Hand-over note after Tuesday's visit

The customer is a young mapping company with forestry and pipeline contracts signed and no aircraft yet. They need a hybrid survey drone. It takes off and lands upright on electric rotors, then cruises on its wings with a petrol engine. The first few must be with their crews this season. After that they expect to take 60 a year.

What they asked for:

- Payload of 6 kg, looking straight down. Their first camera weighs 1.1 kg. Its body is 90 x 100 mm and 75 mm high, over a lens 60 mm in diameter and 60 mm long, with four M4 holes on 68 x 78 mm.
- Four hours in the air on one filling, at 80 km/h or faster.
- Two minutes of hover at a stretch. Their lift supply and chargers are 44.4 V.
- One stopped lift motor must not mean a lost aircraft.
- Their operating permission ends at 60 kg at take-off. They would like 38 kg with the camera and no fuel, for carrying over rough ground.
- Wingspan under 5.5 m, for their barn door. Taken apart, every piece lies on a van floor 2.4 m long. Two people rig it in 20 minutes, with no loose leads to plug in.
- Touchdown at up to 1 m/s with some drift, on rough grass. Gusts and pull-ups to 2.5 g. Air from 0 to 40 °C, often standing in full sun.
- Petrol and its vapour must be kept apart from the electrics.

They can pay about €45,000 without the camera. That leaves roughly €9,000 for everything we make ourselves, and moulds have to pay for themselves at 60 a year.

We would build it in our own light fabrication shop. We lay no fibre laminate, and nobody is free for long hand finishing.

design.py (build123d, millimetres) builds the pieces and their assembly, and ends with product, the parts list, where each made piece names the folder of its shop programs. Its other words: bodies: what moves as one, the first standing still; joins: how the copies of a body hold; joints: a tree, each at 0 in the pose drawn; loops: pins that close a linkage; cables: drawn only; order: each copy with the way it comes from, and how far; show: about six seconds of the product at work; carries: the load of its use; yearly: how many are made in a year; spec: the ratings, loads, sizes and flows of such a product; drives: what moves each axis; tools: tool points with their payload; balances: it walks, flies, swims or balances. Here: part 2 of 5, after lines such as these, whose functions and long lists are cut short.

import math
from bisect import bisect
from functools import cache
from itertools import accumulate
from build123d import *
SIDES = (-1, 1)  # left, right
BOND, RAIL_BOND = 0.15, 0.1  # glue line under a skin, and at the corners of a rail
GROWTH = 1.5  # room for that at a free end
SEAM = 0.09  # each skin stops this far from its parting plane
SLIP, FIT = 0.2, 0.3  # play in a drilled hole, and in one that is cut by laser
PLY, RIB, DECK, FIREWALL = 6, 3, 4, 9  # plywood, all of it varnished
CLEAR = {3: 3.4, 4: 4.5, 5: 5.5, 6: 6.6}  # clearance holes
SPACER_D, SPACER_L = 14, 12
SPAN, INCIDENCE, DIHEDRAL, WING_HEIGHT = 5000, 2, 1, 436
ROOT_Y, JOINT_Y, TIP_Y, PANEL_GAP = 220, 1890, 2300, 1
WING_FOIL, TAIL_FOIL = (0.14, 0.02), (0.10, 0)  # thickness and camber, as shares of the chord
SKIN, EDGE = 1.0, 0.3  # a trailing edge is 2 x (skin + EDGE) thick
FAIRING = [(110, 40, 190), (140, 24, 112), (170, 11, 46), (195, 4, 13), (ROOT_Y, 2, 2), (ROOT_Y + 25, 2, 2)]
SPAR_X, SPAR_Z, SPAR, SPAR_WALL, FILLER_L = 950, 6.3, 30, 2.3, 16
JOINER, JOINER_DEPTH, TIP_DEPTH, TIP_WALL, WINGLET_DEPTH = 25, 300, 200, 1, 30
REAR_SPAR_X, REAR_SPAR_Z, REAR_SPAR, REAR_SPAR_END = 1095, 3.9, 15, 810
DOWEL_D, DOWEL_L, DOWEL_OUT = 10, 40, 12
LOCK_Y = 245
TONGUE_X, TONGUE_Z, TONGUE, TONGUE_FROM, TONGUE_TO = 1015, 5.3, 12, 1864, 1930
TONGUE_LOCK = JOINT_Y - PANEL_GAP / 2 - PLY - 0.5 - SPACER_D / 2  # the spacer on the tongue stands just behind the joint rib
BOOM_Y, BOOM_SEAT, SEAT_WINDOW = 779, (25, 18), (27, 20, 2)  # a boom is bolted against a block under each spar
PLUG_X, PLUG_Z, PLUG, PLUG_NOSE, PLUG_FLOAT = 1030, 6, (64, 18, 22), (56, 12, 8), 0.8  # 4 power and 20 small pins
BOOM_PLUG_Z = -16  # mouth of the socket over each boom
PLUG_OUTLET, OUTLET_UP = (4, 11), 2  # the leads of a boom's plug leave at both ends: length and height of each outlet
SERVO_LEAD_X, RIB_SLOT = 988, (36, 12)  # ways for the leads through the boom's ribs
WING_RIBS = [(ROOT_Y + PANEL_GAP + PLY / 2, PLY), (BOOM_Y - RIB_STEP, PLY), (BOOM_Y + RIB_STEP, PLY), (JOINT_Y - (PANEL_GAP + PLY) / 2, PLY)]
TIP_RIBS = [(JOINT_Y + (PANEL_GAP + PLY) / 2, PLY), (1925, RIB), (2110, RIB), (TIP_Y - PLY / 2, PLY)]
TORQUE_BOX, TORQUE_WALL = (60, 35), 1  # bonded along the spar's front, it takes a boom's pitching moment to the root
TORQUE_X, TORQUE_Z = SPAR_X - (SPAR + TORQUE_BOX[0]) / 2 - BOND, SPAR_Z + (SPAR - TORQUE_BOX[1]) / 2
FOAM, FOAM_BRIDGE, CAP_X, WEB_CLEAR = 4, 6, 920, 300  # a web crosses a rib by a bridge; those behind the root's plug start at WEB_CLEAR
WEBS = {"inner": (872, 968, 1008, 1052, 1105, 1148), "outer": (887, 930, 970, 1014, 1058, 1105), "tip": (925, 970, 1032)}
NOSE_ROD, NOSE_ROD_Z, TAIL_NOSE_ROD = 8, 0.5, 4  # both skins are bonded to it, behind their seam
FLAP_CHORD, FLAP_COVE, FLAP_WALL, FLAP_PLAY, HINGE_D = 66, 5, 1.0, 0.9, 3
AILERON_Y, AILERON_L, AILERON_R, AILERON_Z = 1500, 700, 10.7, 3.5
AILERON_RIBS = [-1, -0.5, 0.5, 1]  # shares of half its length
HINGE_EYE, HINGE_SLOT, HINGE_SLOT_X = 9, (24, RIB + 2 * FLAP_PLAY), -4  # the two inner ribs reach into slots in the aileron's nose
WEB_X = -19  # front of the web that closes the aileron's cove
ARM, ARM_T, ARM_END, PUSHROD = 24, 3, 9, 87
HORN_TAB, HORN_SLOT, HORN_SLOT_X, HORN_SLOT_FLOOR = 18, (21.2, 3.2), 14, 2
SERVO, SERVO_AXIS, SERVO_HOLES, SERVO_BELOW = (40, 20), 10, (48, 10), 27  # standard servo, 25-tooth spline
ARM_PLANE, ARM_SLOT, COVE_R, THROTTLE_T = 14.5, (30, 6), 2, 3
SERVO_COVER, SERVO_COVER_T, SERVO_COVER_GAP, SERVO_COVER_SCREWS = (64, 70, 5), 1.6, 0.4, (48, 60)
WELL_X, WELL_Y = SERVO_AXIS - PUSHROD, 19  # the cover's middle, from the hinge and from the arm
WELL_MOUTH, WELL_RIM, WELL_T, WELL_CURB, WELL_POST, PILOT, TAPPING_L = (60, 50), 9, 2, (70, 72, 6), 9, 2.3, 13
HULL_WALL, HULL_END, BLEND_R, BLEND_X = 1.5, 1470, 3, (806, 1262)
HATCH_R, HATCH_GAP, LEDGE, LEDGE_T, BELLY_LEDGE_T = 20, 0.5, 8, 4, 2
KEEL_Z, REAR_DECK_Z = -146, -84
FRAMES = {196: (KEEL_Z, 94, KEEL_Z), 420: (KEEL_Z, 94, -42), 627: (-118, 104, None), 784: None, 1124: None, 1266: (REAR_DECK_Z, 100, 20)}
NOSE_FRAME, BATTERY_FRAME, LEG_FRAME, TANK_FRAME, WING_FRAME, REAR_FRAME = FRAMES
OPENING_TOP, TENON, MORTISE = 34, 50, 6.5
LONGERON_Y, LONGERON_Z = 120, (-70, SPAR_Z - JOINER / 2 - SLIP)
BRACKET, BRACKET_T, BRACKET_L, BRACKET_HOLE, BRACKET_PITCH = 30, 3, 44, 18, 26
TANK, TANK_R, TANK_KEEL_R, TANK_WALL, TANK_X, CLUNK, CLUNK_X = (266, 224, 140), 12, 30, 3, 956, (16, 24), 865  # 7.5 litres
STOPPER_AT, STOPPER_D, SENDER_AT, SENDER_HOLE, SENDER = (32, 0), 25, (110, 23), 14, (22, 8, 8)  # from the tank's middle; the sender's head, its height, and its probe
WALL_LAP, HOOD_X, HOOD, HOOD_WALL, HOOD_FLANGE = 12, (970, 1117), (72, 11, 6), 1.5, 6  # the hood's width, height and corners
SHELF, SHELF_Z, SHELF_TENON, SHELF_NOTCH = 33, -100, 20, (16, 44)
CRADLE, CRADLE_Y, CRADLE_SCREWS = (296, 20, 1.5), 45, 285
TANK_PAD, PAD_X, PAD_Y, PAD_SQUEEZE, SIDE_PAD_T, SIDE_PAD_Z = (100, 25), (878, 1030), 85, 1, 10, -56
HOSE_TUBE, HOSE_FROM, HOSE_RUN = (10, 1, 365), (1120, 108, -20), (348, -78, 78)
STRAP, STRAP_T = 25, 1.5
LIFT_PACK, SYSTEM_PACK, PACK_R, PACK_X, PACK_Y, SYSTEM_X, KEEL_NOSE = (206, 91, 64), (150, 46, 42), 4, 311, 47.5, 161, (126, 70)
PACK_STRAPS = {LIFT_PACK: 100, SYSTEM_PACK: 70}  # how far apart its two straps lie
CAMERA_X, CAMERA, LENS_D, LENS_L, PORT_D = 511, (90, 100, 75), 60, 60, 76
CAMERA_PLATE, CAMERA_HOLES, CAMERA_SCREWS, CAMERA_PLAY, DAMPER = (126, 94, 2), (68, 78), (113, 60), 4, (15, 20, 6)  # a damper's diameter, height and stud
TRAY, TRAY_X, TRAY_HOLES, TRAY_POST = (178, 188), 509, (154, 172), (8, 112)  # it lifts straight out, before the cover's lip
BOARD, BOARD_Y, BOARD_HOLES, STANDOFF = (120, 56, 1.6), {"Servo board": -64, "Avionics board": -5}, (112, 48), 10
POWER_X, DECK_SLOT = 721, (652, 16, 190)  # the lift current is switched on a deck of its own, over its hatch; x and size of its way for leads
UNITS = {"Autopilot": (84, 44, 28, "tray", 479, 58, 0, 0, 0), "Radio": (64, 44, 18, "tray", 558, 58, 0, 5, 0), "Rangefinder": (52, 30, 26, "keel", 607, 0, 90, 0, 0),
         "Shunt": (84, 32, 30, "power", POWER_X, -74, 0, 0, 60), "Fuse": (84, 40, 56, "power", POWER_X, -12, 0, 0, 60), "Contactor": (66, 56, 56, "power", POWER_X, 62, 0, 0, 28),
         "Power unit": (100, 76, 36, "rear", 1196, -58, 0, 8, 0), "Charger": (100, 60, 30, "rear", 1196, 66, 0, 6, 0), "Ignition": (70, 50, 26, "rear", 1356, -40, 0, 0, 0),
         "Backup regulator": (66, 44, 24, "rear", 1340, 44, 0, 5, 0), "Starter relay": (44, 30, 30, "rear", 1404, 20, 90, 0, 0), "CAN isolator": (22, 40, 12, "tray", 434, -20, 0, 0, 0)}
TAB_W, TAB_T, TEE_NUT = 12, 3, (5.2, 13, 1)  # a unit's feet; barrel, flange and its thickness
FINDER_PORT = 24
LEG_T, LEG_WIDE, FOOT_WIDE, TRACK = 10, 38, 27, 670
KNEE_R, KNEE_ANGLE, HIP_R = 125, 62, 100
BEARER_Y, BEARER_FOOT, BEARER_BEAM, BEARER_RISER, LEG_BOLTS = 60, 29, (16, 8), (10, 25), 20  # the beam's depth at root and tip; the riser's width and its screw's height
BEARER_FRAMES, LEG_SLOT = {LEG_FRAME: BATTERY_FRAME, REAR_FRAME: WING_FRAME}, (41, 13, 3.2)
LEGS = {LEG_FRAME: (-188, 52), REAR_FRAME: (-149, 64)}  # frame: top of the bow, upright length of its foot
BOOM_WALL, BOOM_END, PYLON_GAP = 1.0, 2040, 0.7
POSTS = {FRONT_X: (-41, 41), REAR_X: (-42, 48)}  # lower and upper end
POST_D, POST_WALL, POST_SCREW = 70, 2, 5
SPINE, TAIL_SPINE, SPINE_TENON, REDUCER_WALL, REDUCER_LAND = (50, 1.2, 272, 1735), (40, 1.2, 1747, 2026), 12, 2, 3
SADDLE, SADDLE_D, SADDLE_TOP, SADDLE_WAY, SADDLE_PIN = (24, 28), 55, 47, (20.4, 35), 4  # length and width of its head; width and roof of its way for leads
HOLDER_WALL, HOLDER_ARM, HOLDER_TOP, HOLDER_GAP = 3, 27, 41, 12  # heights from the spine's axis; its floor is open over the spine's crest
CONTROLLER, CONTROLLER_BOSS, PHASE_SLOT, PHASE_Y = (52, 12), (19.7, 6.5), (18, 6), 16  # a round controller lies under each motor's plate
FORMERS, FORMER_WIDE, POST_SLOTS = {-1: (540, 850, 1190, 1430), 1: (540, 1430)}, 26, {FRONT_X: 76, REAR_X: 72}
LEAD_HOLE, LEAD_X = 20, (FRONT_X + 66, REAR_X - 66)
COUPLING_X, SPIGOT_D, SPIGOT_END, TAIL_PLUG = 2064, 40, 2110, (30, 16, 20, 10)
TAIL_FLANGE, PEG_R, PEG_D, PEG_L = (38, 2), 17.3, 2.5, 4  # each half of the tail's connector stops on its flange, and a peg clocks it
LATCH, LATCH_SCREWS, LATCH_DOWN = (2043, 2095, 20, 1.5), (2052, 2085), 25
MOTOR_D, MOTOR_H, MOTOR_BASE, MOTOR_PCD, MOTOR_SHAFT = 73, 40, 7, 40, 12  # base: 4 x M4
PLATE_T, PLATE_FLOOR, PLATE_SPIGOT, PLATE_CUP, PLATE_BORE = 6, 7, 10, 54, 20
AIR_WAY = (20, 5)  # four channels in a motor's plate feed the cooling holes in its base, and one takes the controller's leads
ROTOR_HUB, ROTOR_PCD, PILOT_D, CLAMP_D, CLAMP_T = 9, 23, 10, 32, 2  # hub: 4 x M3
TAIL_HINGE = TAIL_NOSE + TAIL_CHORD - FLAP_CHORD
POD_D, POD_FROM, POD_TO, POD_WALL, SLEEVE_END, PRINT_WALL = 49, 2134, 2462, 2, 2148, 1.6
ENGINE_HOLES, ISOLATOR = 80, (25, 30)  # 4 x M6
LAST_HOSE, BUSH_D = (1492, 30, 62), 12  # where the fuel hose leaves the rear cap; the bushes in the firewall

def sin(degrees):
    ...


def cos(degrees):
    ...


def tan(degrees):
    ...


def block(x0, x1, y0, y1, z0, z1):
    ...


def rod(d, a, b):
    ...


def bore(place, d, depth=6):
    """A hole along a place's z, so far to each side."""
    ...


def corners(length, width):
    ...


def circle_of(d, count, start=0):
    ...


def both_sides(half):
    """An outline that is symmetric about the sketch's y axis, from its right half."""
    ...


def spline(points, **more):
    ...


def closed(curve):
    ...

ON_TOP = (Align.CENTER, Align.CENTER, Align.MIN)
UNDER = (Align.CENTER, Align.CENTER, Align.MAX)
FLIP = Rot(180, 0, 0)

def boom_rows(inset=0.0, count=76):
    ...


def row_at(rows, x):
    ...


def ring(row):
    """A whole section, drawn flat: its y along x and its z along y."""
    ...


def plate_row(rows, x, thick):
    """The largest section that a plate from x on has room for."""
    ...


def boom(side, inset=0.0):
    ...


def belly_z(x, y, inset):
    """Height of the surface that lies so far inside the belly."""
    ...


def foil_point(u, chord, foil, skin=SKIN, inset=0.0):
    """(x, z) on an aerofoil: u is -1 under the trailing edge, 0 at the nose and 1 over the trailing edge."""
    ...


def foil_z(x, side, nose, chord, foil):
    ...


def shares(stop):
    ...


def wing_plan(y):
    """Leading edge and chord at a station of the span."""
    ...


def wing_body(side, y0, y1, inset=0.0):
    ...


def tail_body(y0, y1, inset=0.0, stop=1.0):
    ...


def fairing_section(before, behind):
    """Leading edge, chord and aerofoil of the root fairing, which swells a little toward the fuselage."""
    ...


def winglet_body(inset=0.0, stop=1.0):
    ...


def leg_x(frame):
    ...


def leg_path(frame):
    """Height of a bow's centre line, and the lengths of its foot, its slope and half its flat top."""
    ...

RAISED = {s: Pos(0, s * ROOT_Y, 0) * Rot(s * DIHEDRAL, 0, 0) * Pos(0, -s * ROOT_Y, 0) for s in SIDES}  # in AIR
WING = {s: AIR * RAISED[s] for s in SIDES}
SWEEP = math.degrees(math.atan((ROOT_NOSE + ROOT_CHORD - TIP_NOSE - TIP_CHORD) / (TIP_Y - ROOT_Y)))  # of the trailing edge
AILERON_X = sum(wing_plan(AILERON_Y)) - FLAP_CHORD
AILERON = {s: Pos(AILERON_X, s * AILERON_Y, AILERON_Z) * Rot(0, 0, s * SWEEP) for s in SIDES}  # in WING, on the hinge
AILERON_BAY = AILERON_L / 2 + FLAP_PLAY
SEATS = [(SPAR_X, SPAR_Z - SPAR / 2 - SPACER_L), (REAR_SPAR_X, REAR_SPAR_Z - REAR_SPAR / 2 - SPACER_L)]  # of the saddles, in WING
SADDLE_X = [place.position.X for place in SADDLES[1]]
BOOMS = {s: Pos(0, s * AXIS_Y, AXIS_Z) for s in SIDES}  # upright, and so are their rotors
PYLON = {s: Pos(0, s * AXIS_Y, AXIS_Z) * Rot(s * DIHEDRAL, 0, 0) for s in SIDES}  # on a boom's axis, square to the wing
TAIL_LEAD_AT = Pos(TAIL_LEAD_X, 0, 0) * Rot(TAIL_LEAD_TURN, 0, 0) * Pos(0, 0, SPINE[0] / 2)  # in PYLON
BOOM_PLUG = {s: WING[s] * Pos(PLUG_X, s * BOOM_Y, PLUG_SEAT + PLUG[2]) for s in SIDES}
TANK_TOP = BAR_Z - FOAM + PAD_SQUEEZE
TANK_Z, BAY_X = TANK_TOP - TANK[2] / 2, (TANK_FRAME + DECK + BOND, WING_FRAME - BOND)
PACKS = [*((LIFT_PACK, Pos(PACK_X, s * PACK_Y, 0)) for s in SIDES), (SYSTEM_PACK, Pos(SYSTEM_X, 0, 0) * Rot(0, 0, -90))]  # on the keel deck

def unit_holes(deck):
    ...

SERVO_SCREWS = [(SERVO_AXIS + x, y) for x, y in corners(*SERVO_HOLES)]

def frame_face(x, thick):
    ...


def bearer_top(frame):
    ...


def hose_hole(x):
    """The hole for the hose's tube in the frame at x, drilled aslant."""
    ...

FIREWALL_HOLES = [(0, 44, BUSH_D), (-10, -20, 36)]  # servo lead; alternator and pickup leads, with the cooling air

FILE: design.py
@cache
def make_firewall():
    with BuildPart() as wall:
        with BuildSketch():
            add(frame_face(HULL_END - FIREWALL, FIREWALL))
            with Locations(*corners(ENGINE_HOLES, ENGINE_HOLES)):
                Circle(CLEAR[6] / 2, mode=Mode.SUBTRACT)
            with Locations((0, REAR_DECK_Z + MORTISE / 2)):
                Rectangle(TENON + FIT, MORTISE, mode=Mode.SUBTRACT)
            for y, z, d in FIREWALL_HOLES:
                with Locations((y, z)):
                    Circle(d / 2, mode=Mode.SUBTRACT)
        extrude(amount=FIREWALL)
        add(hose_hole(HULL_END - FIREWALL), mode=Mode.SUBTRACT)
    return wall.part


BRACKET_Z = SPAR_Z - JOINER / 2 - BRACKET_HOLE  # of the screws through the longerons


@cache
def make_longeron():
    low, high = LONGERON_Z
    with BuildPart() as longeron:
        with BuildSketch():
            with Locations((BATTERY_FRAME, low)):
                Rectangle(REAR_FRAME + PLY - BATTERY_FRAME, high - low, align=Align.MIN)
            with Locations(*((x, (low + high) / 2) for x in (480, 570, 708, 1198))):  # none in the tank's bay
                SlotOverall(70, 26, mode=Mode.SUBTRACT)
            with Locations(*((SPAR_X + a * BRACKET_PITCH / 2, BRACKET_Z) for a in SIDES)):
                Circle(CLEAR[5] / 2, mode=Mode.SUBTRACT)
        extrude(amount=PLY)
    return longeron.part


def deck_outline(half):
    return [*half, *((x, -y) for x, y in reversed(half))]


CAMERA_NUTS = [(CAMERA_X + x, y) for x, y in corners(*CAMERA_SCREWS)]
TRAY_POSTS = [(TRAY_X + x, y) for x, y in corners(*TRAY_HOLES)]
STANDOFFS = [(TRAY_X + x, middle + y) for middle in BOARD_Y.values() for x, y in corners(*BOARD_HOLES)]


@cache
def make_keel_deck():
    """Carries batteries, camera and rangefinder; its shoulders stop against the leg frame"""
    wide, narrow = FRAMES[BATTERY_FRAME][1], TENON / 2
    with BuildPart() as deck:
        with BuildSketch():
            Polygon(*deck_outline([(KEEL_NOSE[0], -KEEL_NOSE[1]), (NOSE_FRAME, -wide), (LEG_FRAME, -wide), (LEG_FRAME, -narrow), (LEG_FRAME + PLY, -narrow)]), align=None)
            with Locations(*TRAY_POSTS):
                Circle(CLEAR[4] / 2, mode=Mode.SUBTRACT)
            with Locations(*unit_holes("keel"), *CAMERA_NUTS):
                Circle(TEE_NUT[0] / 2, mode=Mode.SUBTRACT)
            with Locations((CAMERA_X, 0)):
                RectangleRounded(*(size + 2 * CAMERA_PLAY for size in CAMERA[:2]), 8, mode=Mode.SUBTRACT)
            with Locations(*(place * Pos(x, y) for size, place in PACKS for x, y in corners(PACK_STRAPS[size], size[1] + STRAP_T))):
                Rectangle(STRAP + 1, 2 * STRAP_T, mode=Mode.SUBTRACT)
            with Locations(UNITS["Rangefinder"][4:6]):
                Circle(FINDER_PORT / 2, mode=Mode.SUBTRACT)
        extrude(amount=DECK)
    return deck.part


@cache
def make_rear_deck():
    wide, start, end = FRAMES[REAR_FRAME][1], WING_FRAME + PLY, HULL_END - FIREWALL
    with BuildPart() as deck:
        with BuildSketch():
            Polygon(*deck_outline([(WING_FRAME, -TENON / 2), (start, -TENON / 2), (start, -wide), (REAR_FRAME + 40, -wide), (end, -74), (end, -TENON / 2), (HULL_END, -TENON / 2)]), align=None)
            with Locations(*unit_holes("rear")):
                Circle(TEE_NUT[0] / 2, mode=Mode.SUBTRACT)
        extrude(amount=DECK)
    return deck.part


@cache
def make_avionics_tray():
    with BuildPart() as tray:
        with BuildSketch():
            with Locations((TRAY_X, 0)):
                RectangleRounded(*TRAY, 8)
            with Locations(*TRAY_POSTS):
                Circle(CLEAR[4] / 2, mode=Mode.SUBTRACT)
            with Locations(*unit_holes("tray")):
                Circle(TEE_NUT[0] / 2, mode=Mode.SUBTRACT)
            with Locations(*STANDOFFS):
                Circle(CLEAR[3] / 2, mode=Mode.SUBTRACT)
        extrude(amount=DECK)
    return tray.part


TAP_DEPTH = 12


@cache
def make_tray_post():
    d, length = TRAY_POST
    with BuildPart() as post:
        Cylinder(d / 2, length, align=ON_TOP)
        with Locations(Pos(0, 0, length), FLIP):
            Hole(2, TAP_DEPTH)  # M4
    return post.part


@cache
def make_camera_plate():
    """The camera stands on it on four dampers. It is screwed under the keel deck, and both come out through their hatch"""
    with BuildPart() as plate:
        with BuildSketch():
            RectangleRounded(*CAMERA_PLATE[:2], 10)
            Circle(LENS_D / 2 + CAMERA_PLAY, mode=Mode.SUBTRACT)
            with Locations(*corners(*CAMERA_HOLES), *corners(*CAMERA_SCREWS)):
                Circle(CLEAR[4] / 2, mode=Mode.SUBTRACT)
        extrude(amount=CAMERA_PLATE[2])
    return plate.part


@cache
def make_board():
    """The servo board joins two 8 V sources and fuses each servo; the avionics board joins two 12 V sources and makes 5 V twice"""
    with BuildPart() as board:
        with BuildSketch():
            RectangleRounded(*BOARD[:2], 3)
            with Locations(*corners(*BOARD_HOLES)):
                Circle(1.6, mode=Mode.SUBTRACT)
        extrude(amount=BOARD[2])
    return board.part


@cache
def make_power_deck():
    """Lies across the longerons before the tank's bulkhead; shunt, fuse and contactor hang under it"""
    start, (x, width, length) = LEG_FRAME + PLY + FIT, DECK_SLOT
    with BuildPart() as deck:
        with BuildSketch():
            with Locations((start, 0)):
                Rectangle(TANK_FRAME - FIT - start, 2 * (LONGERON_Y + PLY), align=(Align.MIN, Align.CENTER))
            with Locations(*unit_holes("power")):
                Circle(TEE_NUT[0] / 2, mode=Mode.SUBTRACT)
            with Locations((x, 0)):
                SlotOverall(length, width, rotation=90, mode=Mode.SUBTRACT)
        extrude(amount=DECK)
    return deck.part


@cache
def make_bay_roof(end):
    """Lies across the longerons, from the centre spar to the front (-1) or rear (1) bulkhead. The rear one is open under the hood"""
    first, last = SPAR_X + end * (JOINER / 2 + BOND), BAY_X[end > 0]
    with BuildPart() as roof:
        with BuildSketch():
            with Locations(((first + last) / 2, 0)):
                Rectangle(abs(last - first), 2 * (LONGERON_Y + PLY))
            if end > 0:
                with Locations((sum(HOOD_X) / 2, 0)):
                    RectangleRounded(HOOD_X[1] - HOOD_X[0], HOOD[0], HOOD[2], mode=Mode.SUBTRACT)
        extrude(amount=RIB)
    return roof.part


@cache
def make_bay_hood():
    """Covers stopper, sender and hoses"""
    length, (width, height, radius) = HOOD_X[1] - HOOD_X[0], HOOD
    with BuildPart() as hood:
        for grow, high in ((HOOD_FLANGE, HOOD_WALL), (HOOD_WALL, height)):
            with BuildSketch():
                RectangleRounded(length + 2 * grow, width + 2 * grow, radius + grow)
            extrude(amount=high)
        with BuildSketch():
            RectangleRounded(length, width, radius)
        extrude(amount=height - HOOD_WALL, mode=Mode.SUBTRACT)
    return hood.part


@cache
def make_hose_tube():
    """Stock tube, sealed into the rear bulkhead and the firewall"""
    d, wall, length = HOSE_TUBE
    return make_ring(d - 2 * wall, d, length)


SHELF_IN = BAY_X[1] - TANK_X - SHELF  # from the tank's middle


@cache
def make_bay_wall():
    """Laps the outside of a longeron, and stands on the hatch's ledge"""
    (x0, x1), top = BAY_X, LONGERON_Z[0] + WALL_LAP
    edge = [(x, belly_z(x, LONGERON_Y + PLY + RIB, HULL_WALL + 2 * BOND + BELLY_LEDGE_T)) for x in (x0 + (x1 - x0) * k / 8 for k in range(9))]
    with BuildPart() as wall:
        with BuildSketch():
            with BuildLine():
                Spline(*edge)
                Polyline(edge[-1], (x1, top), (x0, top), edge[0])
            make_face()
            with Locations(*((TANK_X + a * (SHELF_IN + SHELF / 2), SHELF_Z + PLY / 2) for a in SIDES)):
                Rectangle(SHELF_TENON + FIT, PLY + FIT, mode=Mode.SUBTRACT)
        extrude(amount=RIB / 2, both=True)
    return wall.part


@cache
def make_tank_shelf():
    """Bonded along a bulkhead and tenoned into both walls. It stops the tank's end, and the cradles are screwed under it"""
    with BuildPart() as shelf:
        with BuildSketch():
            with Locations((SHELF_IN + SHELF / 2, 0)):
                Rectangle(SHELF, 2 * (LONGERON_Y + PLY))
                Rectangle(SHELF_TENON, 2 * (LONGERON_Y + PLY + RIB))
            with Locations((SHELF_IN, 0)):  # a way for hoses and air
                RectangleRounded(2 * SHELF_NOTCH[0], SHELF_NOTCH[1], 6, mode=Mode.SUBTRACT)
            with Locations(*((CRADLE_SCREWS / 2, s * CRADLE_Y) for s in SIDES)):
                Circle(TEE_NUT[0] / 2, mode=Mode.SUBTRACT)
        extrude(amount=PLY)
    return shelf.part


CRADLE_DEPTH = SHELF_Z - (TANK_TOP - TANK[2])


@cache
def make_tank_cradle():
    """Screwed on from below, it presses the tank into its pads. The tank stands on z = 0"""
    (length, width, thick), flat = CRADLE, TANK[0] / 2 - TANK_R
    with BuildPart() as cradle:
        with BuildSketch(Plane.XZ):
            with BuildLine():
                for a in SIDES:
                    foot = JernArc((a * flat, -thick / 2), (a, 0), TANK_R + thick / 2, a * 90)
                    side = Line(foot @ 1, ((foot @ 1).X, CRADLE_DEPTH - 2 * thick))
                    knee = JernArc(side @ 1, (0, 1), 1.5 * thick, -a * 90)
                    Line(knee @ 1, (a * length / 2, (knee @ 1).Y))
                Line((-flat, -thick / 2), (flat, -thick / 2))
            trace(line_width=thick)
        extrude(amount=width / 2, both=True)
        add([bore(Pos(a * CRADLE_SCREWS / 2, 0, CRADLE_DEPTH), CLEAR[4]) for a in SIDES], mode=Mode.SUBTRACT)
    return cradle.part


@cache
def make_tank_pad(thick):
    """Under a roof or on a longeron"""
    with BuildPart() as pad:
        with BuildSketch():
            RectangleRounded(*TANK_PAD, 3)
        extrude(amount=thick)
    return pad.part


def tank_body(inset=0.0):
    with BuildPart() as body:
        with BuildSketch(Plane.YZ) as section:
            Rectangle(TANK[1] - 2 * inset, TANK[2] - 2 * inset)
            fillet(section.vertices().group_by(Axis.Y)[0], TANK_KEEL_R - inset)
        extrude(amount=TANK[0] / 2 - inset, both=True)
        ends, top = body.faces().filter_by(Plane.YZ), body.faces().sort_by(Axis.Z)[-1]
        fillet([*ends.edges(), *top.edges().filter_by(Axis.X)], TANK_R - inset)
    return body.part


@cache
def make_fuel_tank():
    """Both its openings are in the roof, above the fuel"""
    with BuildPart() as tank:
        add(tank_body())
        add(tank_body(TANK_WALL), mode=Mode.SUBTRACT)
        add([bore(Pos(*at, TANK[2] / 2), d) for at, d in ((STOPPER_AT, STOPPER_D), (SENDER_AT, SENDER_HOLE))], mode=Mode.SUBTRACT)
    return tank.part


CENTRE_SLOTS, CENTRE_SLOT = (36, 96, 186, 290, 350, 410, 470), (48, 12)
CENTRE_BOLT = LONGERON_Y + PLY + BRACKET_HOLE


def on_spar(y):
    """The point of the centre spar's middle line at a station of the span, as (y, z) from its middle."""
    side = math.copysign(1, y)
    return tuple((Pos(0, 0, -SPAR_Z) * (RAISED[side] if abs(y) > ROOT_Y else Location()) * Pos(0, y, SPAR_Z)).position)[1:]


@cache
def make_centre_spar():
    """A square bar whose ends rise at the dihedral and slide into the wing spars. Drawn flat: the span along x"""
    half, end, lead = JOINER / 2, ROOT_Y + JOINER_DEPTH, 2
    rise = JOINER_DEPTH * tan(DIHEDRAL)
    with BuildPart() as spar:
        with BuildSketch():
            Polygon(*both_sides([(ROOT_Y, -half), (end - 3 * lead, rise - half - 3 * lead * tan(DIHEDRAL)), (end, rise - half + lead), (end, rise + half - lead),
                                 (end - 3 * lead, rise + half - 3 * lead * tan(DIHEDRAL)), (ROOT_Y, half)]), align=None)
            for y in (s * y for s in SIDES for y in CENTRE_SLOTS):
                with Locations(on_spar(y)):
                    SlotOverall(*CENTRE_SLOT, rotation=math.copysign(DIHEDRAL, y) * (abs(y) > ROOT_Y), mode=Mode.SUBTRACT)
        extrude(amount=half, both=True)
        for s in SIDES:
            add(rod(CLEAR[6], (s * CENTRE_BOLT, -JOINER, 0), (s * CENTRE_BOLT, JOINER, 0)), mode=Mode.SUBTRACT)
            add(bore(Pos(*on_spar(s * LOCK_Y)) * Rot(0, 0, s * DIHEDRAL) * Rot(-90, 0, 0), 5, JOINER), mode=Mode.SUBTRACT)  # M5, the wing's lock
    return spar.part


@cache
def make_spar_bracket():
    """Stock angle: one leg under the centre spar, one on a longeron"""
    with BuildPart() as angle:
        Box(BRACKET_L, BRACKET, BRACKET_T, align=(Align.CENTER, Align.MIN, Align.MIN))
        Box(BRACKET_L, BRACKET_T, BRACKET, align=(Align.CENTER, Align.MIN, Align.MIN))
        add(rod(CLEAR[6], (0, BRACKET_HOLE, -1), (0, BRACKET_HOLE, BRACKET_T + 1)), mode=Mode.SUBTRACT)
        add([rod(CLEAR[5], (a * BRACKET_PITCH / 2, -1, BRACKET_HOLE), (a * BRACKET_PITCH / 2, BRACKET_T + 1, BRACKET_HOLE)) for a in SIDES], mode=Mode.SUBTRACT)
    return angle.part


@cache
def make_fairing_rib():
    """Closes a root fairing, round the centre spar, the dowel and the socket"""
    nose, chord, foil = fairing_section(*FAIRING[-1][1:])
    with BuildPart() as rib:
        with BuildSketch():
            add(Face(closed(spline([(nose + x, z) for x, z in (foil_point(u, chord, foil, HULL_WALL, HULL_WALL + BOND) for u in shares(0.95))]))))
            with Locations((SPAR_X, SPAR_Z)):
                Rectangle(JOINER + FIT, JOINER + FIT, mode=Mode.SUBTRACT)
            with Locations((PLUG_X, PLUG_Z)):
                Rectangle(PLUG[0] + FIT, PLUG[1] + FIT, mode=Mode.SUBTRACT)
            with Locations((REAR_SPAR_X, REAR_SPAR_Z)):
                Circle(DOWEL_D / 2 + SLIP, mode=Mode.SUBTRACT)
        extrude(amount=PLY / 2, both=True)
    return rib.part


@cache
def make_leg_bow(frame):
    height, foot, slope, flat = leg_path(frame)
    sole = FOOT_WIDE / 2 * tan(INCIDENCE)
    with BuildPart() as bow:
        with BuildSketch(Plane.YZ):
            with BuildLine():
                for s in SIDES:
                    hip = JernArc((s * flat, 0), (s, 0), HIP_R, s * (KNEE_ANGLE - 90))
                    thigh = Line(hip @ 1, hip @ 1 + (hip % 1) * slope)
                    knee = JernArc(thigh @ 1, thigh % 1, KNEE_R, -s * KNEE_ANGLE)
                    Line(knee @ 1, knee @ 1 - Vector(0, foot + 1))
                Line((-flat, 0), (flat, 0))
            trace(line_width=LEG_T)
        extrude(amount=LEG_WIDE, both=True)
        with BuildSketch(Plane.XZ):  # it tapers to the feet, whose soles lie flat on the floor
            Polygon((-LEG_WIDE / 2, LEG_T), (-FOOT_WIDE / 2, -height - sole), (FOOT_WIDE / 2, -height + sole), (LEG_WIDE / 2, LEG_T), align=None)
        extrude(amount=TRACK, both=True, mode=Mode.INTERSECT)
        with Locations(*((x, y, LEG_T) for x, y in corners(LEG_BOLTS, 2 * BEARER_Y))):
            Hole(CLEAR[5] / 2, 2 * LEG_T)
    return bow.part


@cache
def make_leg_bearer(frame):
    """Its foot takes two of a bow's bolts, its riser is screwed to the back of the frame, and its beam ends in the frame before. Drawn flat"""
    sole, top, tip, (root, thin), (riser, screw) = LEGS[frame][0], bearer_top(frame), BEARER_FRAMES[frame], BEARER_BEAM, BEARER_RISER
    front, rear, back = leg_x(frame) - LEG_WIDE / 2, leg_x(frame) + LEG_WIDE / 2, frame + PLY
    with BuildPart() as bearer:
        with BuildSketch() as outline:
            Polygon((tip, top), (tip, top - thin), (tip + 2 * PLY, top - thin), (front, top - root), (front, sole), (rear, sole), (rear, sole + TAP_DEPTH + 6), (back + riser, top),
                    (back + riser, top + screw + 7), (back, top + screw + 7), (back, top), align=None)
            chamfer(outline.vertices().group_by(Axis.X)[0], 1)
            for corner in ((front, top - root, 0), (back + riser, top, 0)):
                fillet(outline.vertices().sort_by_distance(corner)[0], 6)
        extrude(amount=LEG_T / 2, both=True)
        add([rod(5, (x, sole, 0), (x, sole + TAP_DEPTH, 0)) for a in SIDES for x in [leg_x(frame) + a * LEG_BOLTS / 2]], mode=Mode.SUBTRACT)  # M5
        add(rod(5, (back, top + screw, 0), (back + riser, top + screw, 0)), mode=Mode.SUBTRACT)  # M5
    return bearer.part


LEAD_IN = 0.5


@cache
def make_spacer():
    """Takes a bolt's squeeze through a skin."""
    with BuildPart() as spacer:
        Cylinder(SPACER_D / 2, SPACER_L, align=ON_TOP)
        chamfer(spacer.edges().filter_by(GeomType.CIRCLE).sort_by(Axis.Z)[-1], LEAD_IN)
        Hole(CLEAR[6] / 2)
    return spacer.part


@cache
def make_boom_seat():
    """Bonded under a spar, between the boom's ribs. Its underside is cut at the wing's incidence, and bears on a saddle"""
    half, rise = BOOM_SEAT[0] / 2, BOOM_SEAT[0] / 2 * tan(INCIDENCE)
    with BuildPart() as seat:
        with BuildSketch(Plane.XZ):
            Polygon((-half, -rise), (half, rise), (half, SPACER_L), (-half, SPACER_L), align=None)
        extrude(amount=BOOM_SEAT[1] / 2, both=True)
        Hole(CLEAR[6] / 2)
    return seat.part


# ================================================================ Wing

def skin_room(face, y0, y1):
    return block(0, 3000, y0, y1, face * SEAM, face * 100)


def cove_outline(length):
    """The cut-out for a control surface, from its hinge."""
    outline = Face(Wire.make_polygon([(x, y) for x, y in ((-FLAP_COVE, -length / 2), (FLAP_CHORD + 10, -length / 2), (FLAP_CHORD + 10, length / 2), (-FLAP_COVE, length / 2))]))
    return outline.fillet_2d(COVE_R, outline.vertices())


def cove(length):
    return Solid.extrude(Pos(0, 0, -40) * cove_outline(length), (0, 0, 80))


def well_prism(way, length, width, radius):
    """Upright through a servo's well, drawn from the hinge. The servo's output points to way y."""
    with BuildPart() as prism:
        with BuildSketch():
            with Locations((WELL_X, -way * WELL_Y)):
                RectangleRounded(length, width, radius)
        extrude(amount=40, both=True)
    return prism.part


WELL_OPENING = (SERVO_COVER[0] + 2 * SERVO_COVER_GAP, SERVO_COVER[1] + 2 * SERVO_COVER_GAP, SERVO_COVER[2] + SERVO_COVER_GAP)


def wing_holes(face):
    """x, station and diameter of the holes in a wing's upper (1) skin; the lower one has windows."""
    return [(SPAR_X, LOCK_Y, 11), (SPAR_X, BOOM_Y, SPACER_D + 0.5), (REAR_SPAR_X, BOOM_Y, 13), (TONGUE_X, TONGUE_LOCK, SPACER_D + 0.5)] if face > 0 else []


MAIN_SPAN, TIP_SPAN = (ROOT_Y + PANEL_GAP, JOINT_Y - PANEL_GAP / 2), (JOINT_Y + PANEL_GAP / 2, TIP_Y)
BOOM_WINDOWS = {PLUG_X: (PLUG[0] + 4, PLUG[1] + 4, 3), **{x: SEAT_WINDOW for x, z in SEATS}}  # in the lower skin


def wing_half(side, face, span):
    y0, y1 = span
    return (wing_body(side, y0 - 5, y1 + 5) & skin_room(face, side * y0, side * y1)) - wing_body(side, y0 - 9, y1 + 9, SKIN)


@cache
def make_wing_skin(side, face):
    with BuildPart() as skin:
        add(wing_half(-1, face, MAIN_SPAN))
        add(AILERON[-1] * cove(2 * AILERON_BAY), mode=Mode.SUBTRACT)
        for x, y, d in wing_holes(face):
            add(bore(Pos(x, -y, 0), d, 50), mode=Mode.SUBTRACT)
        if face < 0:
            add(AILERON[-1] * well_prism(-1, *WELL_OPENING), mode=Mode.SUBTRACT)
            with BuildSketch():
                for x, window in BOOM_WINDOWS.items():
                    with Locations((x, -BOOM_Y)):
                        RectangleRounded(*window)
            extrude(amount=-30, mode=Mode.SUBTRACT)
        if side > 0:
            mirror(about=Plane.XZ, mode=Mode.REPLACE)
    return skin.part


@cache
def make_tip_skin(side, face):
    with BuildPart() as skin:
        add(wing_half(side, face, TIP_SPAN))
    return skin.part


def rib_face(station):
    """The room inside the wing along a line: station(x) says how far out along the span it lies at x."""
    points = []
    for u in shares(0.94):
        nose, chord = wing_plan(station(SPAR_X))
        nose, chord = wing_plan(station(nose + u * u * chord))
        x, z = foil_point(u, chord, WING_FOIL, inset=SKIN + BOND)
        points.append((nose + x, z))
    return Face(closed(spline(points)))


def nose_rod_x(y):
    return wing_plan(y)[0] + SKIN + BOND + NOSE_ROD / 2


def nose_seat(x, z, d):
    """Takes a rib's nose off, and leaves a half-round seat for the rod at x, z."""
    with BuildSketch() as seat:
        with Locations((x, z)):
            Circle(d / 2 + BOND)
            Rectangle(40, 40, align=(Align.MAX, Align.CENTER))
    return seat.sketch


def inside_z(x, y, face):
    """Where a web at x is bonded to the upper (1) or lower (-1) skin."""
    nose, chord = wing_plan(y)
    points = [foil_point(face * k / 200, chord, WING_FOIL, inset=SKIN + BOND) for k in range(20, 200)]
    return face * min(face * row_at(points, x + a * FOAM / 2 - nose)[1] for a in SIDES)


def web_notches(xs, y):
    """Where the bridges of the webs lie in a rib's upper edge."""
    with BuildSketch() as notches:
        with Locations(*((x, inside_z(x, y, 1) - FOAM_BRIDGE - SLIP) for x in xs)):
            Rectangle(FOAM + 2 * FIT, 20, align=(Align.CENTER, Align.MIN))
    return notches.sketch


@cache
def make_wing_rib(y, thick):
    """The two beside the boom lead its pitching moment into spar and torque box. The inner one's slot passes the leads of the boom's socket"""
    root, tip = y == WING_RIBS[0][0], y > JOINT_Y
    spar = (JOINER if tip else SPAR) + FIT
    with BuildPart() as rib:
        with BuildSketch():
            add(rib_face(lambda x: y + thick / 2))
            add(nose_seat(nose_rod_x(y), NOSE_ROD_Z, NOSE_ROD), mode=Mode.SUBTRACT)
            with Locations((SPAR_X, SPAR_Z)):
                Rectangle(spar, spar, mode=Mode.SUBTRACT)
            if y < REAR_SPAR_END:
                with Locations((TORQUE_X + BOND, TORQUE_Z)):
                    Rectangle(TORQUE_BOX[0] + 2 * FIT, TORQUE_BOX[1] + FIT, mode=Mode.SUBTRACT)
            if thick == RIB:
                add(web_notches(WEBS["tip"], y), mode=Mode.SUBTRACT)
            if root:
                with Locations((PLUG_X, PLUG_Z)):
                    Rectangle(PLUG[0] + FIT, PLUG[1] + FIT, mode=Mode.SUBTRACT)
            elif TONGUE_FROM < y < TONGUE_TO:
                with Locations((TONGUE_X, TONGUE_Z)):
                    Rectangle(TONGUE + FIT, TONGUE + FIT, mode=Mode.SUBTRACT)
            elif y < REAR_SPAR_END:
                with Locations((SERVO_LEAD_X, PLUG_Z)):
                    Circle(5, mode=Mode.SUBTRACT)
                if y < BOOM_Y:
                    with Locations((PLUG_X, BOOM_PLUG_Z + PLUG[2] - RIB_SLOT[1] / 2)):
                        SlotOverall(*RIB_SLOT, mode=Mode.SUBTRACT)
            with Locations((REAR_SPAR_X, REAR_SPAR_Z)):
                if root:
                    Circle(DOWEL_D / 2 + SLIP / 2, mode=Mode.SUBTRACT)
                elif y < REAR_SPAR_END:
                    Rectangle(REAR_SPAR + FIT, REAR_SPAR + FIT, mode=Mode.SUBTRACT)
        extrude(amount=thick / 2, both=True)
    return rib.part

def aileron_rib_y(share):
    """Along the hinge, from the aileron's middle."""
    return share * (AILERON_BAY + RIB / 2)


AILERON_HINGES = tuple(aileron_rib_y(share) for share in AILERON_RIBS[1:-1])


LONG_WEBS = WEBS["outer"][:4]  # they run on before the aileron; the others end at its first rib


def aileron_rib_at(share, x):
    """The station at which a rib crosses x."""
    return AILERON_Y + aileron_rib_y(share) / cos(SWEEP) + (x - AILERON_X) * tan(SWEEP)


def skew_rib_face(along, thick):
    """A rib square to the aileron's hinge, drawn from the hinge, and where the hinge passes through it."""
    y = AILERON_Y + along * cos(SWEEP)
    hinge = AILERON_X - along * sin(SWEEP)
    return Pos(-hinge, -AILERON_Z) * rib_face(lambda x: y + thick / 2 + (x - hinge) * tan(SWEEP)), hinge, y


@cache
def make_aileron_rib(share):
    """All four carry the hinge rod, the two inner ones on a tongue through the cove's web"""
    face, hinge, y = skew_rib_face(aileron_rib_y(share), RIB)
    nose = nose_rod_x(y + (nose_rod_x(y) - hinge) * tan(SWEEP))
    with BuildPart() as rib:
        with BuildSketch():
            add(face)
            with Locations(((SPAR_X - hinge) / cos(SWEEP), SPAR_Z - AILERON_Z)):
                Rectangle(SPAR + FIT + SLIP, SPAR + FIT, mode=Mode.SUBTRACT)
            add(nose_seat((nose - hinge) / cos(SWEEP), NOSE_ROD_Z - AILERON_Z, NOSE_ROD), mode=Mode.SUBTRACT)
            if share < 1:
                with Locations((-hinge, -AILERON_Z)):
                    add(web_notches(LONG_WEBS, y), mode=Mode.SUBTRACT)
            if share < 0:
                with Locations((SERVO_LEAD_X - hinge, PLUG_Z - AILERON_Z)):
                    Circle(5, mode=Mode.SUBTRACT)
            if abs(share) < 1:
                with Locations((WEB_X, 0)):
                    Rectangle(200, 100, align=(Align.MIN, Align.CENTER), mode=Mode.SUBTRACT)
                with Locations((WEB_X / 2, 0)):
                    SlotCenterToCenter(-WEB_X, HINGE_EYE)
            Circle(HINGE_D / 2 + SLIP / 2, mode=Mode.SUBTRACT)
        extrude(amount=RIB / 2, both=True)
    return rib.part


def web_edge(face):
    """Inside of a skin over the cove's web, from the hinge."""
    heights = [face * foil_z(AILERON_X - along * sin(SWEEP) + WEB_X + RIB, face, *wing_plan(AILERON_Y + along), WING_FOIL) for along in (-AILERON_BAY, AILERON_BAY)]
    return face * (min(heights) - SKIN - BOND) - AILERON_Z


@cache
def make_cove_web():
    """The third spar, which closes the wing before the aileron"""
    with BuildPart() as web:
        with BuildSketch():
            with Locations((0, web_edge(-1))):
                Rectangle(2 * AILERON_BAY, web_edge(1) - web_edge(-1), align=(Align.CENTER, Align.MIN))
            with Locations(*((y, 0) for y in AILERON_HINGES)):
                Rectangle(RIB + FIT, HINGE_EYE + FIT, mode=Mode.SUBTRACT)
        extrude(amount=RIB)
    return web.part


def web_span(bay, x):
    """Where a web starts and ends, and the stations of the ribs that it crosses."""
    gap = (PLY + FIT) / 2
    if bay == "inner":
        return WEB_CLEAR if abs(x - PLUG_X) < PLUG[0] / 2 else WING_RIBS[0][0] + gap, WING_RIBS[1][0] - gap, []
    if bay == "tip":
        return TIP_RIBS[0][0] + gap, TIP_RIBS[-1][0] - gap, [y for y, thick in TIP_RIBS[1:-1]]
    *crossed, last = (aileron_rib_at(share, x) for share in (AILERON_RIBS if x in LONG_WEBS else AILERON_RIBS[:1]))
    return WING_RIBS[2][0] + gap, last - RIB / 2 - SLIP, crossed


def web_edge_points(x, y0, y1, face):
    return [(y, inside_z(x, y, face)) for y in (y0 + (y1 - y0) * k / 6 for k in range(7))]


@cache
def make_web(bay, x):
    """Drawn flat, with the span along x. It is slotted over the ribs and over the servo's well"""
    y0, y1, crossed = web_span(bay, x)
    slots = [(y, RIB + 2 * FIT, inside_z(x, y, 1) - FOAM_BRIDGE) for y in crossed]
    off_well, y = abs(x - AILERON_X - WELL_X), AILERON_Y - WELL_Y
    if bay == "outer" and x in LONG_WEBS and off_well < SERVO_COVER[0] / 2 + WELL_RIM + FOAM:
        slots.append((y - WELL_RIM, SERVO_COVER[1] + 6 * WELL_RIM, inside_z(x, y, 1) - FOAM_BRIDGE if off_well < WELL_MOUTH[0] / 2 else inside_z(x, y, -1) + WELL_RIM))
    with BuildPart() as web:
        with BuildSketch():
            Polygon(*web_edge_points(x, y0, y1, -1), *web_edge_points(x, y1, y0, 1), align=None)
            for y, width, top in slots:
                with Locations((y, top)):
                    Rectangle(width, 60, align=(Align.CENTER, Align.MAX), mode=Mode.SUBTRACT)
        extrude(amount=FOAM / 2, both=True)
    return web.part


@cache
def make_web_cap(face):
    """Bonded to a skin, it bears on the torque box and slides along it"""
    y0, y1, crossed = web_span("inner", CAP_X)
    z = TORQUE_Z + face * (TORQUE_BOX[1] / 2 + BOND)
    with BuildPart() as cap:
        with BuildSketch():
            Polygon(*[(y0, z), (y1, z), *web_edge_points(CAP_X, y1, y0, face)][::face], align=None)
        extrude(amount=FOAM / 2, both=True)
    return cap.part


@cache
def make_nose_rod(d, span):
    with BuildPart() as nose:
        Cylinder(d / 2, span[1] - span[0] - 1)
    return nose.part


TORQUE_SPAN = (MAIN_SPAN[0], WING_RIBS[2][0] + PLY / 2)


@cache
def make_torque_box():
    with BuildPart() as box:
        with BuildSketch(Plane.XZ.offset(-TORQUE_SPAN[0])):
            Rectangle(*TORQUE_BOX)
            Rectangle(*(size - 2 * TORQUE_WALL for size in TORQUE_BOX), mode=Mode.SUBTRACT)
        extrude(amount=TORQUE_SPAN[0] - TORQUE_SPAN[1])
    return box.part


def box_tube(size, wall, y0, y1):
    with BuildPart() as tube:
        with BuildSketch(Plane.XZ.offset(-y0)):
            Rectangle(size, size)
            if wall:
                Rectangle(size - 2 * wall, size - 2 * wall, mode=Mode.SUBTRACT)
        extrude(amount=y0 - y1)
    return tube.part


REAR_SPAR_SPAN = (MAIN_SPAN[0] + PLY + GROWTH, REAR_SPAR_END)
TIP_SPAR_SPAN = (JOINT_Y - TIP_DEPTH, TIP_Y + WINGLET_DEPTH)


@cache
def make_wing_spar():
    with BuildPart() as spar:
        add(box_tube(SPAR, SPAR_WALL, *MAIN_SPAN))
        add([bore(Pos(0, BOOM_Y, 0), CLEAR[6], SPAR), rod(CLEAR[5], (0, LOCK_Y, 0), (0, LOCK_Y, SPAR))], mode=Mode.SUBTRACT)
    return spar.part


@cache
def make_spar_filler():
    """Bonded into the wing spar, it takes the squeeze of the boom's front bolt"""
    with BuildPart() as filler:
        Box(JOINER, FILLER_L, JOINER)
        Hole(CLEAR[6] / 2)
    return filler.part


@cache
def make_rear_spar():
    """Takes the dowel and the boom's rear bolt"""
    with BuildPart() as spar:
        add(box_tube(REAR_SPAR, SPAR_WALL, *REAR_SPAR_SPAN))
        add(bore(Pos(0, BOOM_Y, 0), CLEAR[6], SPAR), mode=Mode.SUBTRACT)
    return spar.part


@cache
def make_tip_spar():
    return box_tube(JOINER, TIP_WALL, *TIP_SPAR_SPAN)


@cache
def make_tip_tongue():
    """Sets the tip panel's incidence and takes its lock screw"""
    with BuildPart() as tongue:
        add(box_tube(TONGUE, 0, TONGUE_FROM, TONGUE_TO))
        add(bore(Pos(0, TONGUE_LOCK, 0), 6, TONGUE), mode=Mode.SUBTRACT)  # M6
    return tongue.part


@cache
def make_winglet(side):
    """Hollow, with a socket for the tip spar."""
    half, y = JOINER / 2 + SLIP, TIP_Y + WINGLET_DEPTH
    hollow = winglet_body(PRINT_WALL, 0.8) & block(0, 2000, TIP_Y + 2, 2455, -50, 200)
    with BuildPart() as winglet:
        add(winglet_body() & block(0, 2000, TIP_Y + BOND, 2600, -50, 200))
        add(hollow - block(SPAR_X - half - 2, SPAR_X + half + 2, TIP_Y, y, -50, 50), mode=Mode.SUBTRACT)
        add(block(SPAR_X - half, SPAR_X + half, TIP_Y - 1, y + GROWTH, SPAR_Z - half, SPAR_Z + half), mode=Mode.SUBTRACT)
        if side < 0:
            mirror(about=Plane.XZ, mode=Mode.REPLACE)
    return winglet.part


# ================================================================ Control surfaces

def flap_slope(radius):
    """Angle of a control surface's faces, which run from its round nose to an edge of radius 1."""
    return math.degrees(math.asin((radius - 1) / (FLAP_CHORD - 1)))


def flap_wedge(radius, inset=0.0):
    slope, r = flap_slope(radius), radius - inset
    tail = max(1 - inset, 0.8)
    end = (r - tail) / sin(slope)
    points = [(x + q * sin(slope), face * q * cos(slope)) for x, q, face in ((0, r, 1), (0, r, -1), (end, tail, -1), (end, tail, 1))]
    return Face(Wire([Edge.make_three_point_arc(points[0], (-r, 0), points[1]), Edge.make_line(points[1], points[2]),
                      Edge.make_three_point_arc(points[2], (end + tail, 0), points[3]), Edge.make_line(points[3], points[0])]))


@cache
def flap_section(radius):
    """A hollow profile with a tube for the hinge rod."""
    with BuildSketch() as section:
        add(flap_wedge(radius))
        add(flap_wedge(radius, FLAP_WALL), mode=Mode.SUBTRACT)
        Rectangle(FLAP_WALL, 2 * radius - FLAP_WALL)
        Circle(HINGE_D / 2 + SLIP / 2 + FLAP_WALL)
        Circle(HINGE_D / 2 + SLIP / 2, mode=Mode.SUBTRACT)
    return section.sketch


@cache
def make_flap(radius, length, hinges=()):
    """An aileron or ruddervator, with a slot for its horn in the underside. An extruded profile"""
    with BuildPart() as flap:
        with BuildSketch(Plane.XZ):
            add(flap_section(radius))
        extrude(amount=length / 2, both=True)
        with BuildSketch(Plane.XY.offset(-HORN_SLOT_FLOOR)):
            with Locations((HORN_SLOT_X, 0)):
                SlotOverall(*HORN_SLOT)
        extrude(amount=-radius, mode=Mode.SUBTRACT)
        if hinges:
            with BuildSketch():
                with Locations(*((HINGE_SLOT_X, y) for y in hinges)):
                    SlotOverall(*HINGE_SLOT)
            extrude(amount=radius + 1, both=True, mode=Mode.SUBTRACT)
    return flap.part


@cache
def make_horn(radius, droop):
    """Its tab passes through the lower wall and is bonded under the upper one."""
    slope = flap_slope(radius)
    under = lambda x, inset=0.0: (x, -(radius - inset) / cos(slope) + x * tan(slope))
    over = lambda x: (x, -under(x, FLAP_WALL + BOND)[1])
    first, last = HORN_SLOT_X - HORN_TAB / 2, HORN_SLOT_X + HORN_TAB / 2
    eye = Vector(ARM * sin(droop), -ARM * cos(droop))
    with BuildPart() as horn:
        with BuildSketch():
            Polygon(under(first - 3, -BOND), tuple(eye + Vector(-ARM_END / 2, 0))[:2], tuple(eye + Vector(cos(-50), sin(-50)) * ARM_END / 2)[:2], under(last + 5, -3), under(last + 5, -BOND),
                    under(last, -BOND), over(last), over(first), under(first, -BOND), align=None)
            with Locations(eye):
                Circle(ARM_END / 2)
                Circle(1.5, mode=Mode.SUBTRACT)  # M3
        extrude(amount=ARM_T / 2, both=True)
    return horn.part


@cache
def well_room(surface):
    """The room inside the right wing or a tail panel, drawn from the hinge."""
    if surface == "wing":
        return AILERON[1].inverse() * wing_body(1, AILERON_Y - 90, AILERON_Y + 90, SKIN + BOND)
    return Pos(-TAIL_HINGE, 0, 0) * tail_body(-90, 90, SKIN + BOND)


@cache
def cover_screws(surface, way=1):
    """The places of a servo cover's screws, with z outward."""
    outside, places = Pos(0, 0, -SERVO_COVER_T) * well_room(surface), []
    for x, y in corners(*SERVO_COVER_SCREWS):
        point, normal = min(outside.find_intersection_points(Axis((WELL_X + x, y - WELL_Y, -50), (0, 0, 1))), key=lambda hit: hit[0].Z)
        places.append(Plane((point.X, way * point.Y, point.Z), z_dir=(normal.X, way * normal.Y, normal.Z)).location)
    return places


@cache
def make_servo_cover(surface, way):
    """Lies in the lower skin, with a slot for the arm and a lug for each end of the servo."""
    room = well_room(surface)
    outside = Pos(0, 0, -SERVO_COVER_T) * room
    with BuildPart() as cover:
        add(outside & well_prism(1, *SERVO_COVER))
        add(room, mode=Mode.SUBTRACT)
        add([outside & block(WELL_X + a * (SERVO[0] / 2 + FIT), WELL_X + a * (WELL_MOUTH[0] / 2 - 1), -ARM_PLANE - 12, -ARM_PLANE, -40, 9) for a in SIDES])
        with BuildSketch():
            with Locations((-PUSHROD, 0)):
                SlotOverall(*ARM_SLOT)
        extrude(amount=-40, mode=Mode.SUBTRACT)
        add([rod(PILOT, (x - PUSHROD, -ARM_PLANE - 13, z), (x - PUSHROD, -ARM_PLANE, z)) for x, z in SERVO_SCREWS], mode=Mode.SUBTRACT)
        add([bore(place, CLEAR[3], 3) for place in cover_screws(surface)], mode=Mode.SUBTRACT)
        if way < 0:
            mirror(about=Plane.XZ, mode=Mode.REPLACE)
    return cover.part


@cache
def make_servo_well(surface, way=1):
    """A rim bonded round the opening. The cover is screwed into its four posts, which reach the upper skin"""
    room = well_room(surface)
    with BuildPart() as well:
        add(room & well_prism(1, *(size + 2 * WELL_RIM for size in SERVO_COVER[:2]), WELL_RIM))
        add(Pos(0, 0, WELL_T) * room, mode=Mode.SUBTRACT)
        add((room & well_prism(1, *WELL_CURB[:2], 4)) - Pos(0, 0, WELL_CURB[2]) * room)  # a curb round the mouth
        add([room & (place * rod(WELL_POST, (0, 0, 0), (0, 0, -60))) for place in cover_screws(surface)])
        add([well_prism(1, *WELL_MOUTH, 2), *(place * rod(PILOT, (0, 0, 0), (0, 0, -TAPPING_L - 2)) for place in cover_screws(surface))], mode=Mode.SUBTRACT)
        if way < 0:
            mirror(about=Plane.XZ, mode=Mode.REPLACE)
    return well.part


# ================================================================ Booms

def boom_holes():
    """x, length and width of the holes for the motor posts and the motors' leads."""
    return [*((x, length, POST_D + 0.5) for x, length in POST_SLOTS.items()), *((x, LEAD_HOLE, LEAD_HOLE) for x in LEAD_X)]


def wing_over_boom(side):
    """The wing, a little enlarged, in the boom's frame."""
    return BOOMS[side].inverse() * WING[side] * wing_body(side, BOOM_Y - 80, BOOM_Y + 80, -PYLON_GAP)


@cache
def make_boom_skin(face, side=0):
    """The upper skins rise into a pylon, which is trimmed to the wing."""
    with BuildPart() as skin:
        add(boom(face) & block(0, BOOM_END, -60, 60, face * SEAM, face * 100))
        add(boom(face, BOOM_WALL), mode=Mode.SUBTRACT)
        with BuildSketch():
            for x, length, width in boom_holes():
                with Locations((x, 0)):
                    SlotOverall(length, width) if length > width else Circle(width / 2)
        extrude(amount=80, both=True, mode=Mode.SUBTRACT)
        if face > 0:
            add(wing_over_boom(side), mode=Mode.SUBTRACT)
    return skin.part


def round_tube(d, wall, x0, x1):
    with BuildPart() as tube:
        with BuildSketch(Plane.YZ.offset(x0)):
            Circle(d / 2)
            Circle(d / 2 - wall, mode=Mode.SUBTRACT)
        extrude(amount=x1 - x0)
    return tube.part


@cache
def make_boom_spine():
    """Posts, reducer, tail spine and spigot are clocked to its pin holes in a jig, and welded"""
    with BuildPart() as spine:
        add(round_tube(*SPINE))
        add([rod(SADDLE_PIN, (x, -SADDLE_D, 0), (x, SADDLE_D, 0)) for x in SADDLE_X], mode=Mode.SUBTRACT)
        add(bore(TAIL_LEAD_AT, BUSH_D), mode=Mode.SUBTRACT)
    return spine.part


@cache
def make_tail_spine():
    return round_tube(*TAIL_SPINE)


SPINE_SEAT = SPINE[0] + FIT  # the bore of what sits on the spine
TENON_D, TAIL_TENON_D = (d - 2 * wall - FIT for d, wall, *_ in (SPINE, TAIL_SPINE))


@cache
def make_spine_reducer():
    """Its tenons centre both spines. Its z is x"""
    (wide, *_, first), (narrow, _, last, _) = SPINE, TAIL_SPINE
    big, small, start, end = TENON_D / 2, TAIL_TENON_D / 2, first - SPINE_TENON, last + SPINE_TENON
    return turned([(big - REDUCER_WALL, start), (big - LEAD_IN, start), (big, start + LEAD_IN), (big, first), (wide / 2, first), (wide / 2, first + REDUCER_LAND), (narrow / 2, last - REDUCER_LAND),
                   (narrow / 2, last), (small, last), (small, end - LEAD_IN), (small - LEAD_IN, end), (small - REDUCER_WALL, end), (small - REDUCER_WALL, last - REDUCER_LAND), (big - REDUCER_WALL, first)])


@cache
def make_motor_post(x):
    """A tube through the pod, with a motor plate in each end. The spine passes through it."""
    low, high = POSTS[x]
    with BuildPart() as post:
        with BuildSketch(Plane.XY.offset(low)):
            Circle(POST_D / 2)
            Circle(POST_D / 2 - POST_WALL, mode=Mode.SUBTRACT)
        extrude(amount=high - low)
        with BuildSketch(Plane.YZ):
            Circle(SPINE_SEAT / 2)
        extrude(amount=POST_D, both=True, mode=Mode.SUBTRACT)
        add([rod(CLEAR[4], (0, -POST_D, z), (0, POST_D, z)) for z in (low + POST_SCREW, high - POST_SCREW)], mode=Mode.SUBTRACT)
    return post.part


def turned(profile):
    """A profile of (radius, z), turned about z."""
    with BuildPart() as part:
        with BuildSketch(Plane.XZ):
            Polygon(*profile, align=None)
        revolve(axis=Axis.Z)
    return part.part


PLATE_SEAT = POST_D - 2 * POST_WALL - 0.4  # room for the raw bore of a welded tube


@cache
def make_motor_plate():
    """The motor's base is screwed on its four lands, and draws air through the channels between them. The controller lies in its spigot, which goes into the post."""
    end, seat = -PLATE_T - PLATE_SPIGOT, PLATE_SEAT / 2
    with BuildPart() as plate:
        add(turned([(PLATE_BORE / 2, 0), (PLATE_BORE / 2, -PLATE_FLOOR), (PLATE_CUP / 2, -PLATE_FLOOR), (PLATE_CUP / 2, end), (seat - LEAD_IN, end), (seat, end + LEAD_IN),
                    (seat, -PLATE_T), (MOTOR_D / 2, -PLATE_T), (MOTOR_D / 2, 0)]))
        with Locations(*circle_of(MOTOR_PCD, 4, 45)):
            Hole(CLEAR[4] / 2, PLATE_FLOOR + 1)
        for angle in (0, 90):
            Box(2 * MOTOR_D, *AIR_WAY, rotation=(0, 0, angle), align=UNDER, mode=Mode.SUBTRACT)
        with BuildSketch():
            with Locations((0, PHASE_Y)):
                SlotOverall(*PHASE_SLOT)
        extrude(amount=-PLATE_FLOOR, mode=Mode.SUBTRACT)
        add(rod(4, (0, -POST_D, -PLATE_T - POST_SCREW), (0, POST_D, -PLATE_T - POST_SCREW)), mode=Mode.SUBTRACT)  # M4
    return plate.part


@cache
def make_rotor_clamp():
    with BuildPart() as clamp:
        with BuildSketch():
            Circle(CLAMP_D / 2)
            Circle(PILOT_D / 2, mode=Mode.SUBTRACT)
            with Locations(*circle_of(ROTOR_PCD, 4, 45)):
                Circle(CLEAR[3] / 2, mode=Mode.SUBTRACT)
        extrude(amount=CLAMP_T)
    return clamp.part


@cache
def make_boom_former(face):
    """Stands between the spine and the lower (-1) or upper (1) skin"""
    with BuildPart() as former:
        with BuildSketch():
            add(Face(ring(plate_row(boom_rows(BOOM_WALL + BOND, 400), FORMERS[face][0], RIB))))
            Rectangle(FORMER_WIDE, SPINE[0], align=(Align.CENTER, Align.MIN if face > 0 else Align.MAX), mode=Mode.INTERSECT)
            Circle(SPINE_SEAT / 2, mode=Mode.SUBTRACT)
        extrude(amount=RIB)
    return former.part


SADDLE_R, SADDLE_BLEND = 3.5, 8
SADDLE_BOLT = Pos(0, 0, SADDLE_TOP) * Rot(0, INCIDENCE, 0)


@cache
def make_boom_saddle():
    """A ring that is bonded and pinned round the spine, with a way for the leads under its head"""
    length, width = SADDLE
    with BuildPart() as saddle:
        with BuildSketch(Plane.YZ) as outline:
            Circle(SADDLE_D / 2)
            Rectangle(width, SADDLE_TOP, align=(Align.CENTER, Align.MIN))
            fillet(outline.vertices().filter_by_position(Axis.Y, 1, SADDLE_TOP - 1), SADDLE_BLEND)
            Circle(SPINE_SEAT / 2, mode=Mode.SUBTRACT)
            RectangleRounded(*SADDLE_WAY, SADDLE_R, align=(Align.CENTER, Align.MIN), mode=Mode.SUBTRACT)
        extrude(amount=length / 2, both=True)
        add(rod(SADDLE_PIN, (0, -SADDLE_D, 0), (0, SADDLE_D, 0)), mode=Mode.SUBTRACT)
        add(bore(SADDLE_BOLT, 6, 16), mode=Mode.SUBTRACT)  # M6
    return saddle.part


@cache
def make_plug_holder():
    """Sits on the spine, with arms that stop against both saddles. Its pocket holds the boom's plug square to the wing"""
    inside, plug = (PLUG[1] + SLIP) / 2, PYLON[1].inverse() * BOOM_PLUG[1]
    first, last = (x + a * (SADDLE[0] / 2 + SLIP) for x, a in zip(SADDLE_X, (1, -1)))
    x, reach, half = plug.position.X, PLUG[0] / 2 + PLUG_OUTLET[0], inside + HOLDER_WALL
    with BuildPart() as holder:
        add([block(x - reach, x + reach, -half, half, 0, HOLDER_TOP), *(block(first, last, s * (inside + FIT), s * half, 0, HOLDER_ARM) for s in SIDES)])
        add(rod(SPINE_SEAT, (first - 1, 0, 0), (last + 1, 0, 0)), mode=Mode.SUBTRACT)
        with Locations(plug):
            Box(PLUG[0] + SLIP, 2 * inside, PLUG[2], align=UNDER, mode=Mode.SUBTRACT)
            Box(PLUG[0] + SLIP, HOLDER_GAP, 2 * PLUG[2], align=UNDER, mode=Mode.SUBTRACT)
            Box(2 * PLUG[0], 2 * inside, PLUG[2] - OUTLET_UP + SLIP, align=UNDER, mode=Mode.SUBTRACT)
    return holder.part


SPIGOT_NECK, SPIGOT_PIN = 45.6, SPIGOT_D - 0.15


@cache
def make_boom_spigot():
    """Its tenon centres it in the tail spine, where it is welded; the tail slides onto it. Its z is x."""
    neck, collar, pin, plug, tenon = SPIGOT_NECK / 2, POD_D / 2, SPIGOT_PIN / 2, TAIL_PLUG[0] / 2, TAIL_TENON_D / 2
    shoulder, start = TAIL_SPINE[3], TAIL_SPINE[3] - SPINE_TENON
    with BuildPart() as spigot:
        add(turned([(plug, start), (tenon - 1, start), (tenon, start + 1), (tenon, shoulder), (neck, shoulder), (neck, BOOM_END + SLIP), (collar, BOOM_END + SLIP), (collar, COUPLING_X),
                    (pin, COUPLING_X), (pin, SPIGOT_END - LEAD_IN), (pin - LEAD_IN, SPIGOT_END), (plug, SPIGOT_END)]))
        add([rod(4, (0, 0, z), (POD_D, 0, z)) for z in LATCH_SCREWS], mode=Mode.SUBTRACT)  # M4
        with Locations((-PEG_R, 0, SPIGOT_END)):
            Hole(PEG_D / 2, PEG_L + 1)
    return spigot.part


# ================================================================ Tail

SLEEVE_NECK, SLEEVE_WALL = POD_D - 2 * POD_WALL - 0.3, (SPIGOT_END + TAIL_FLANGE[1] + 1, SPIGOT_END + TAIL_PLUG[1] + 1)
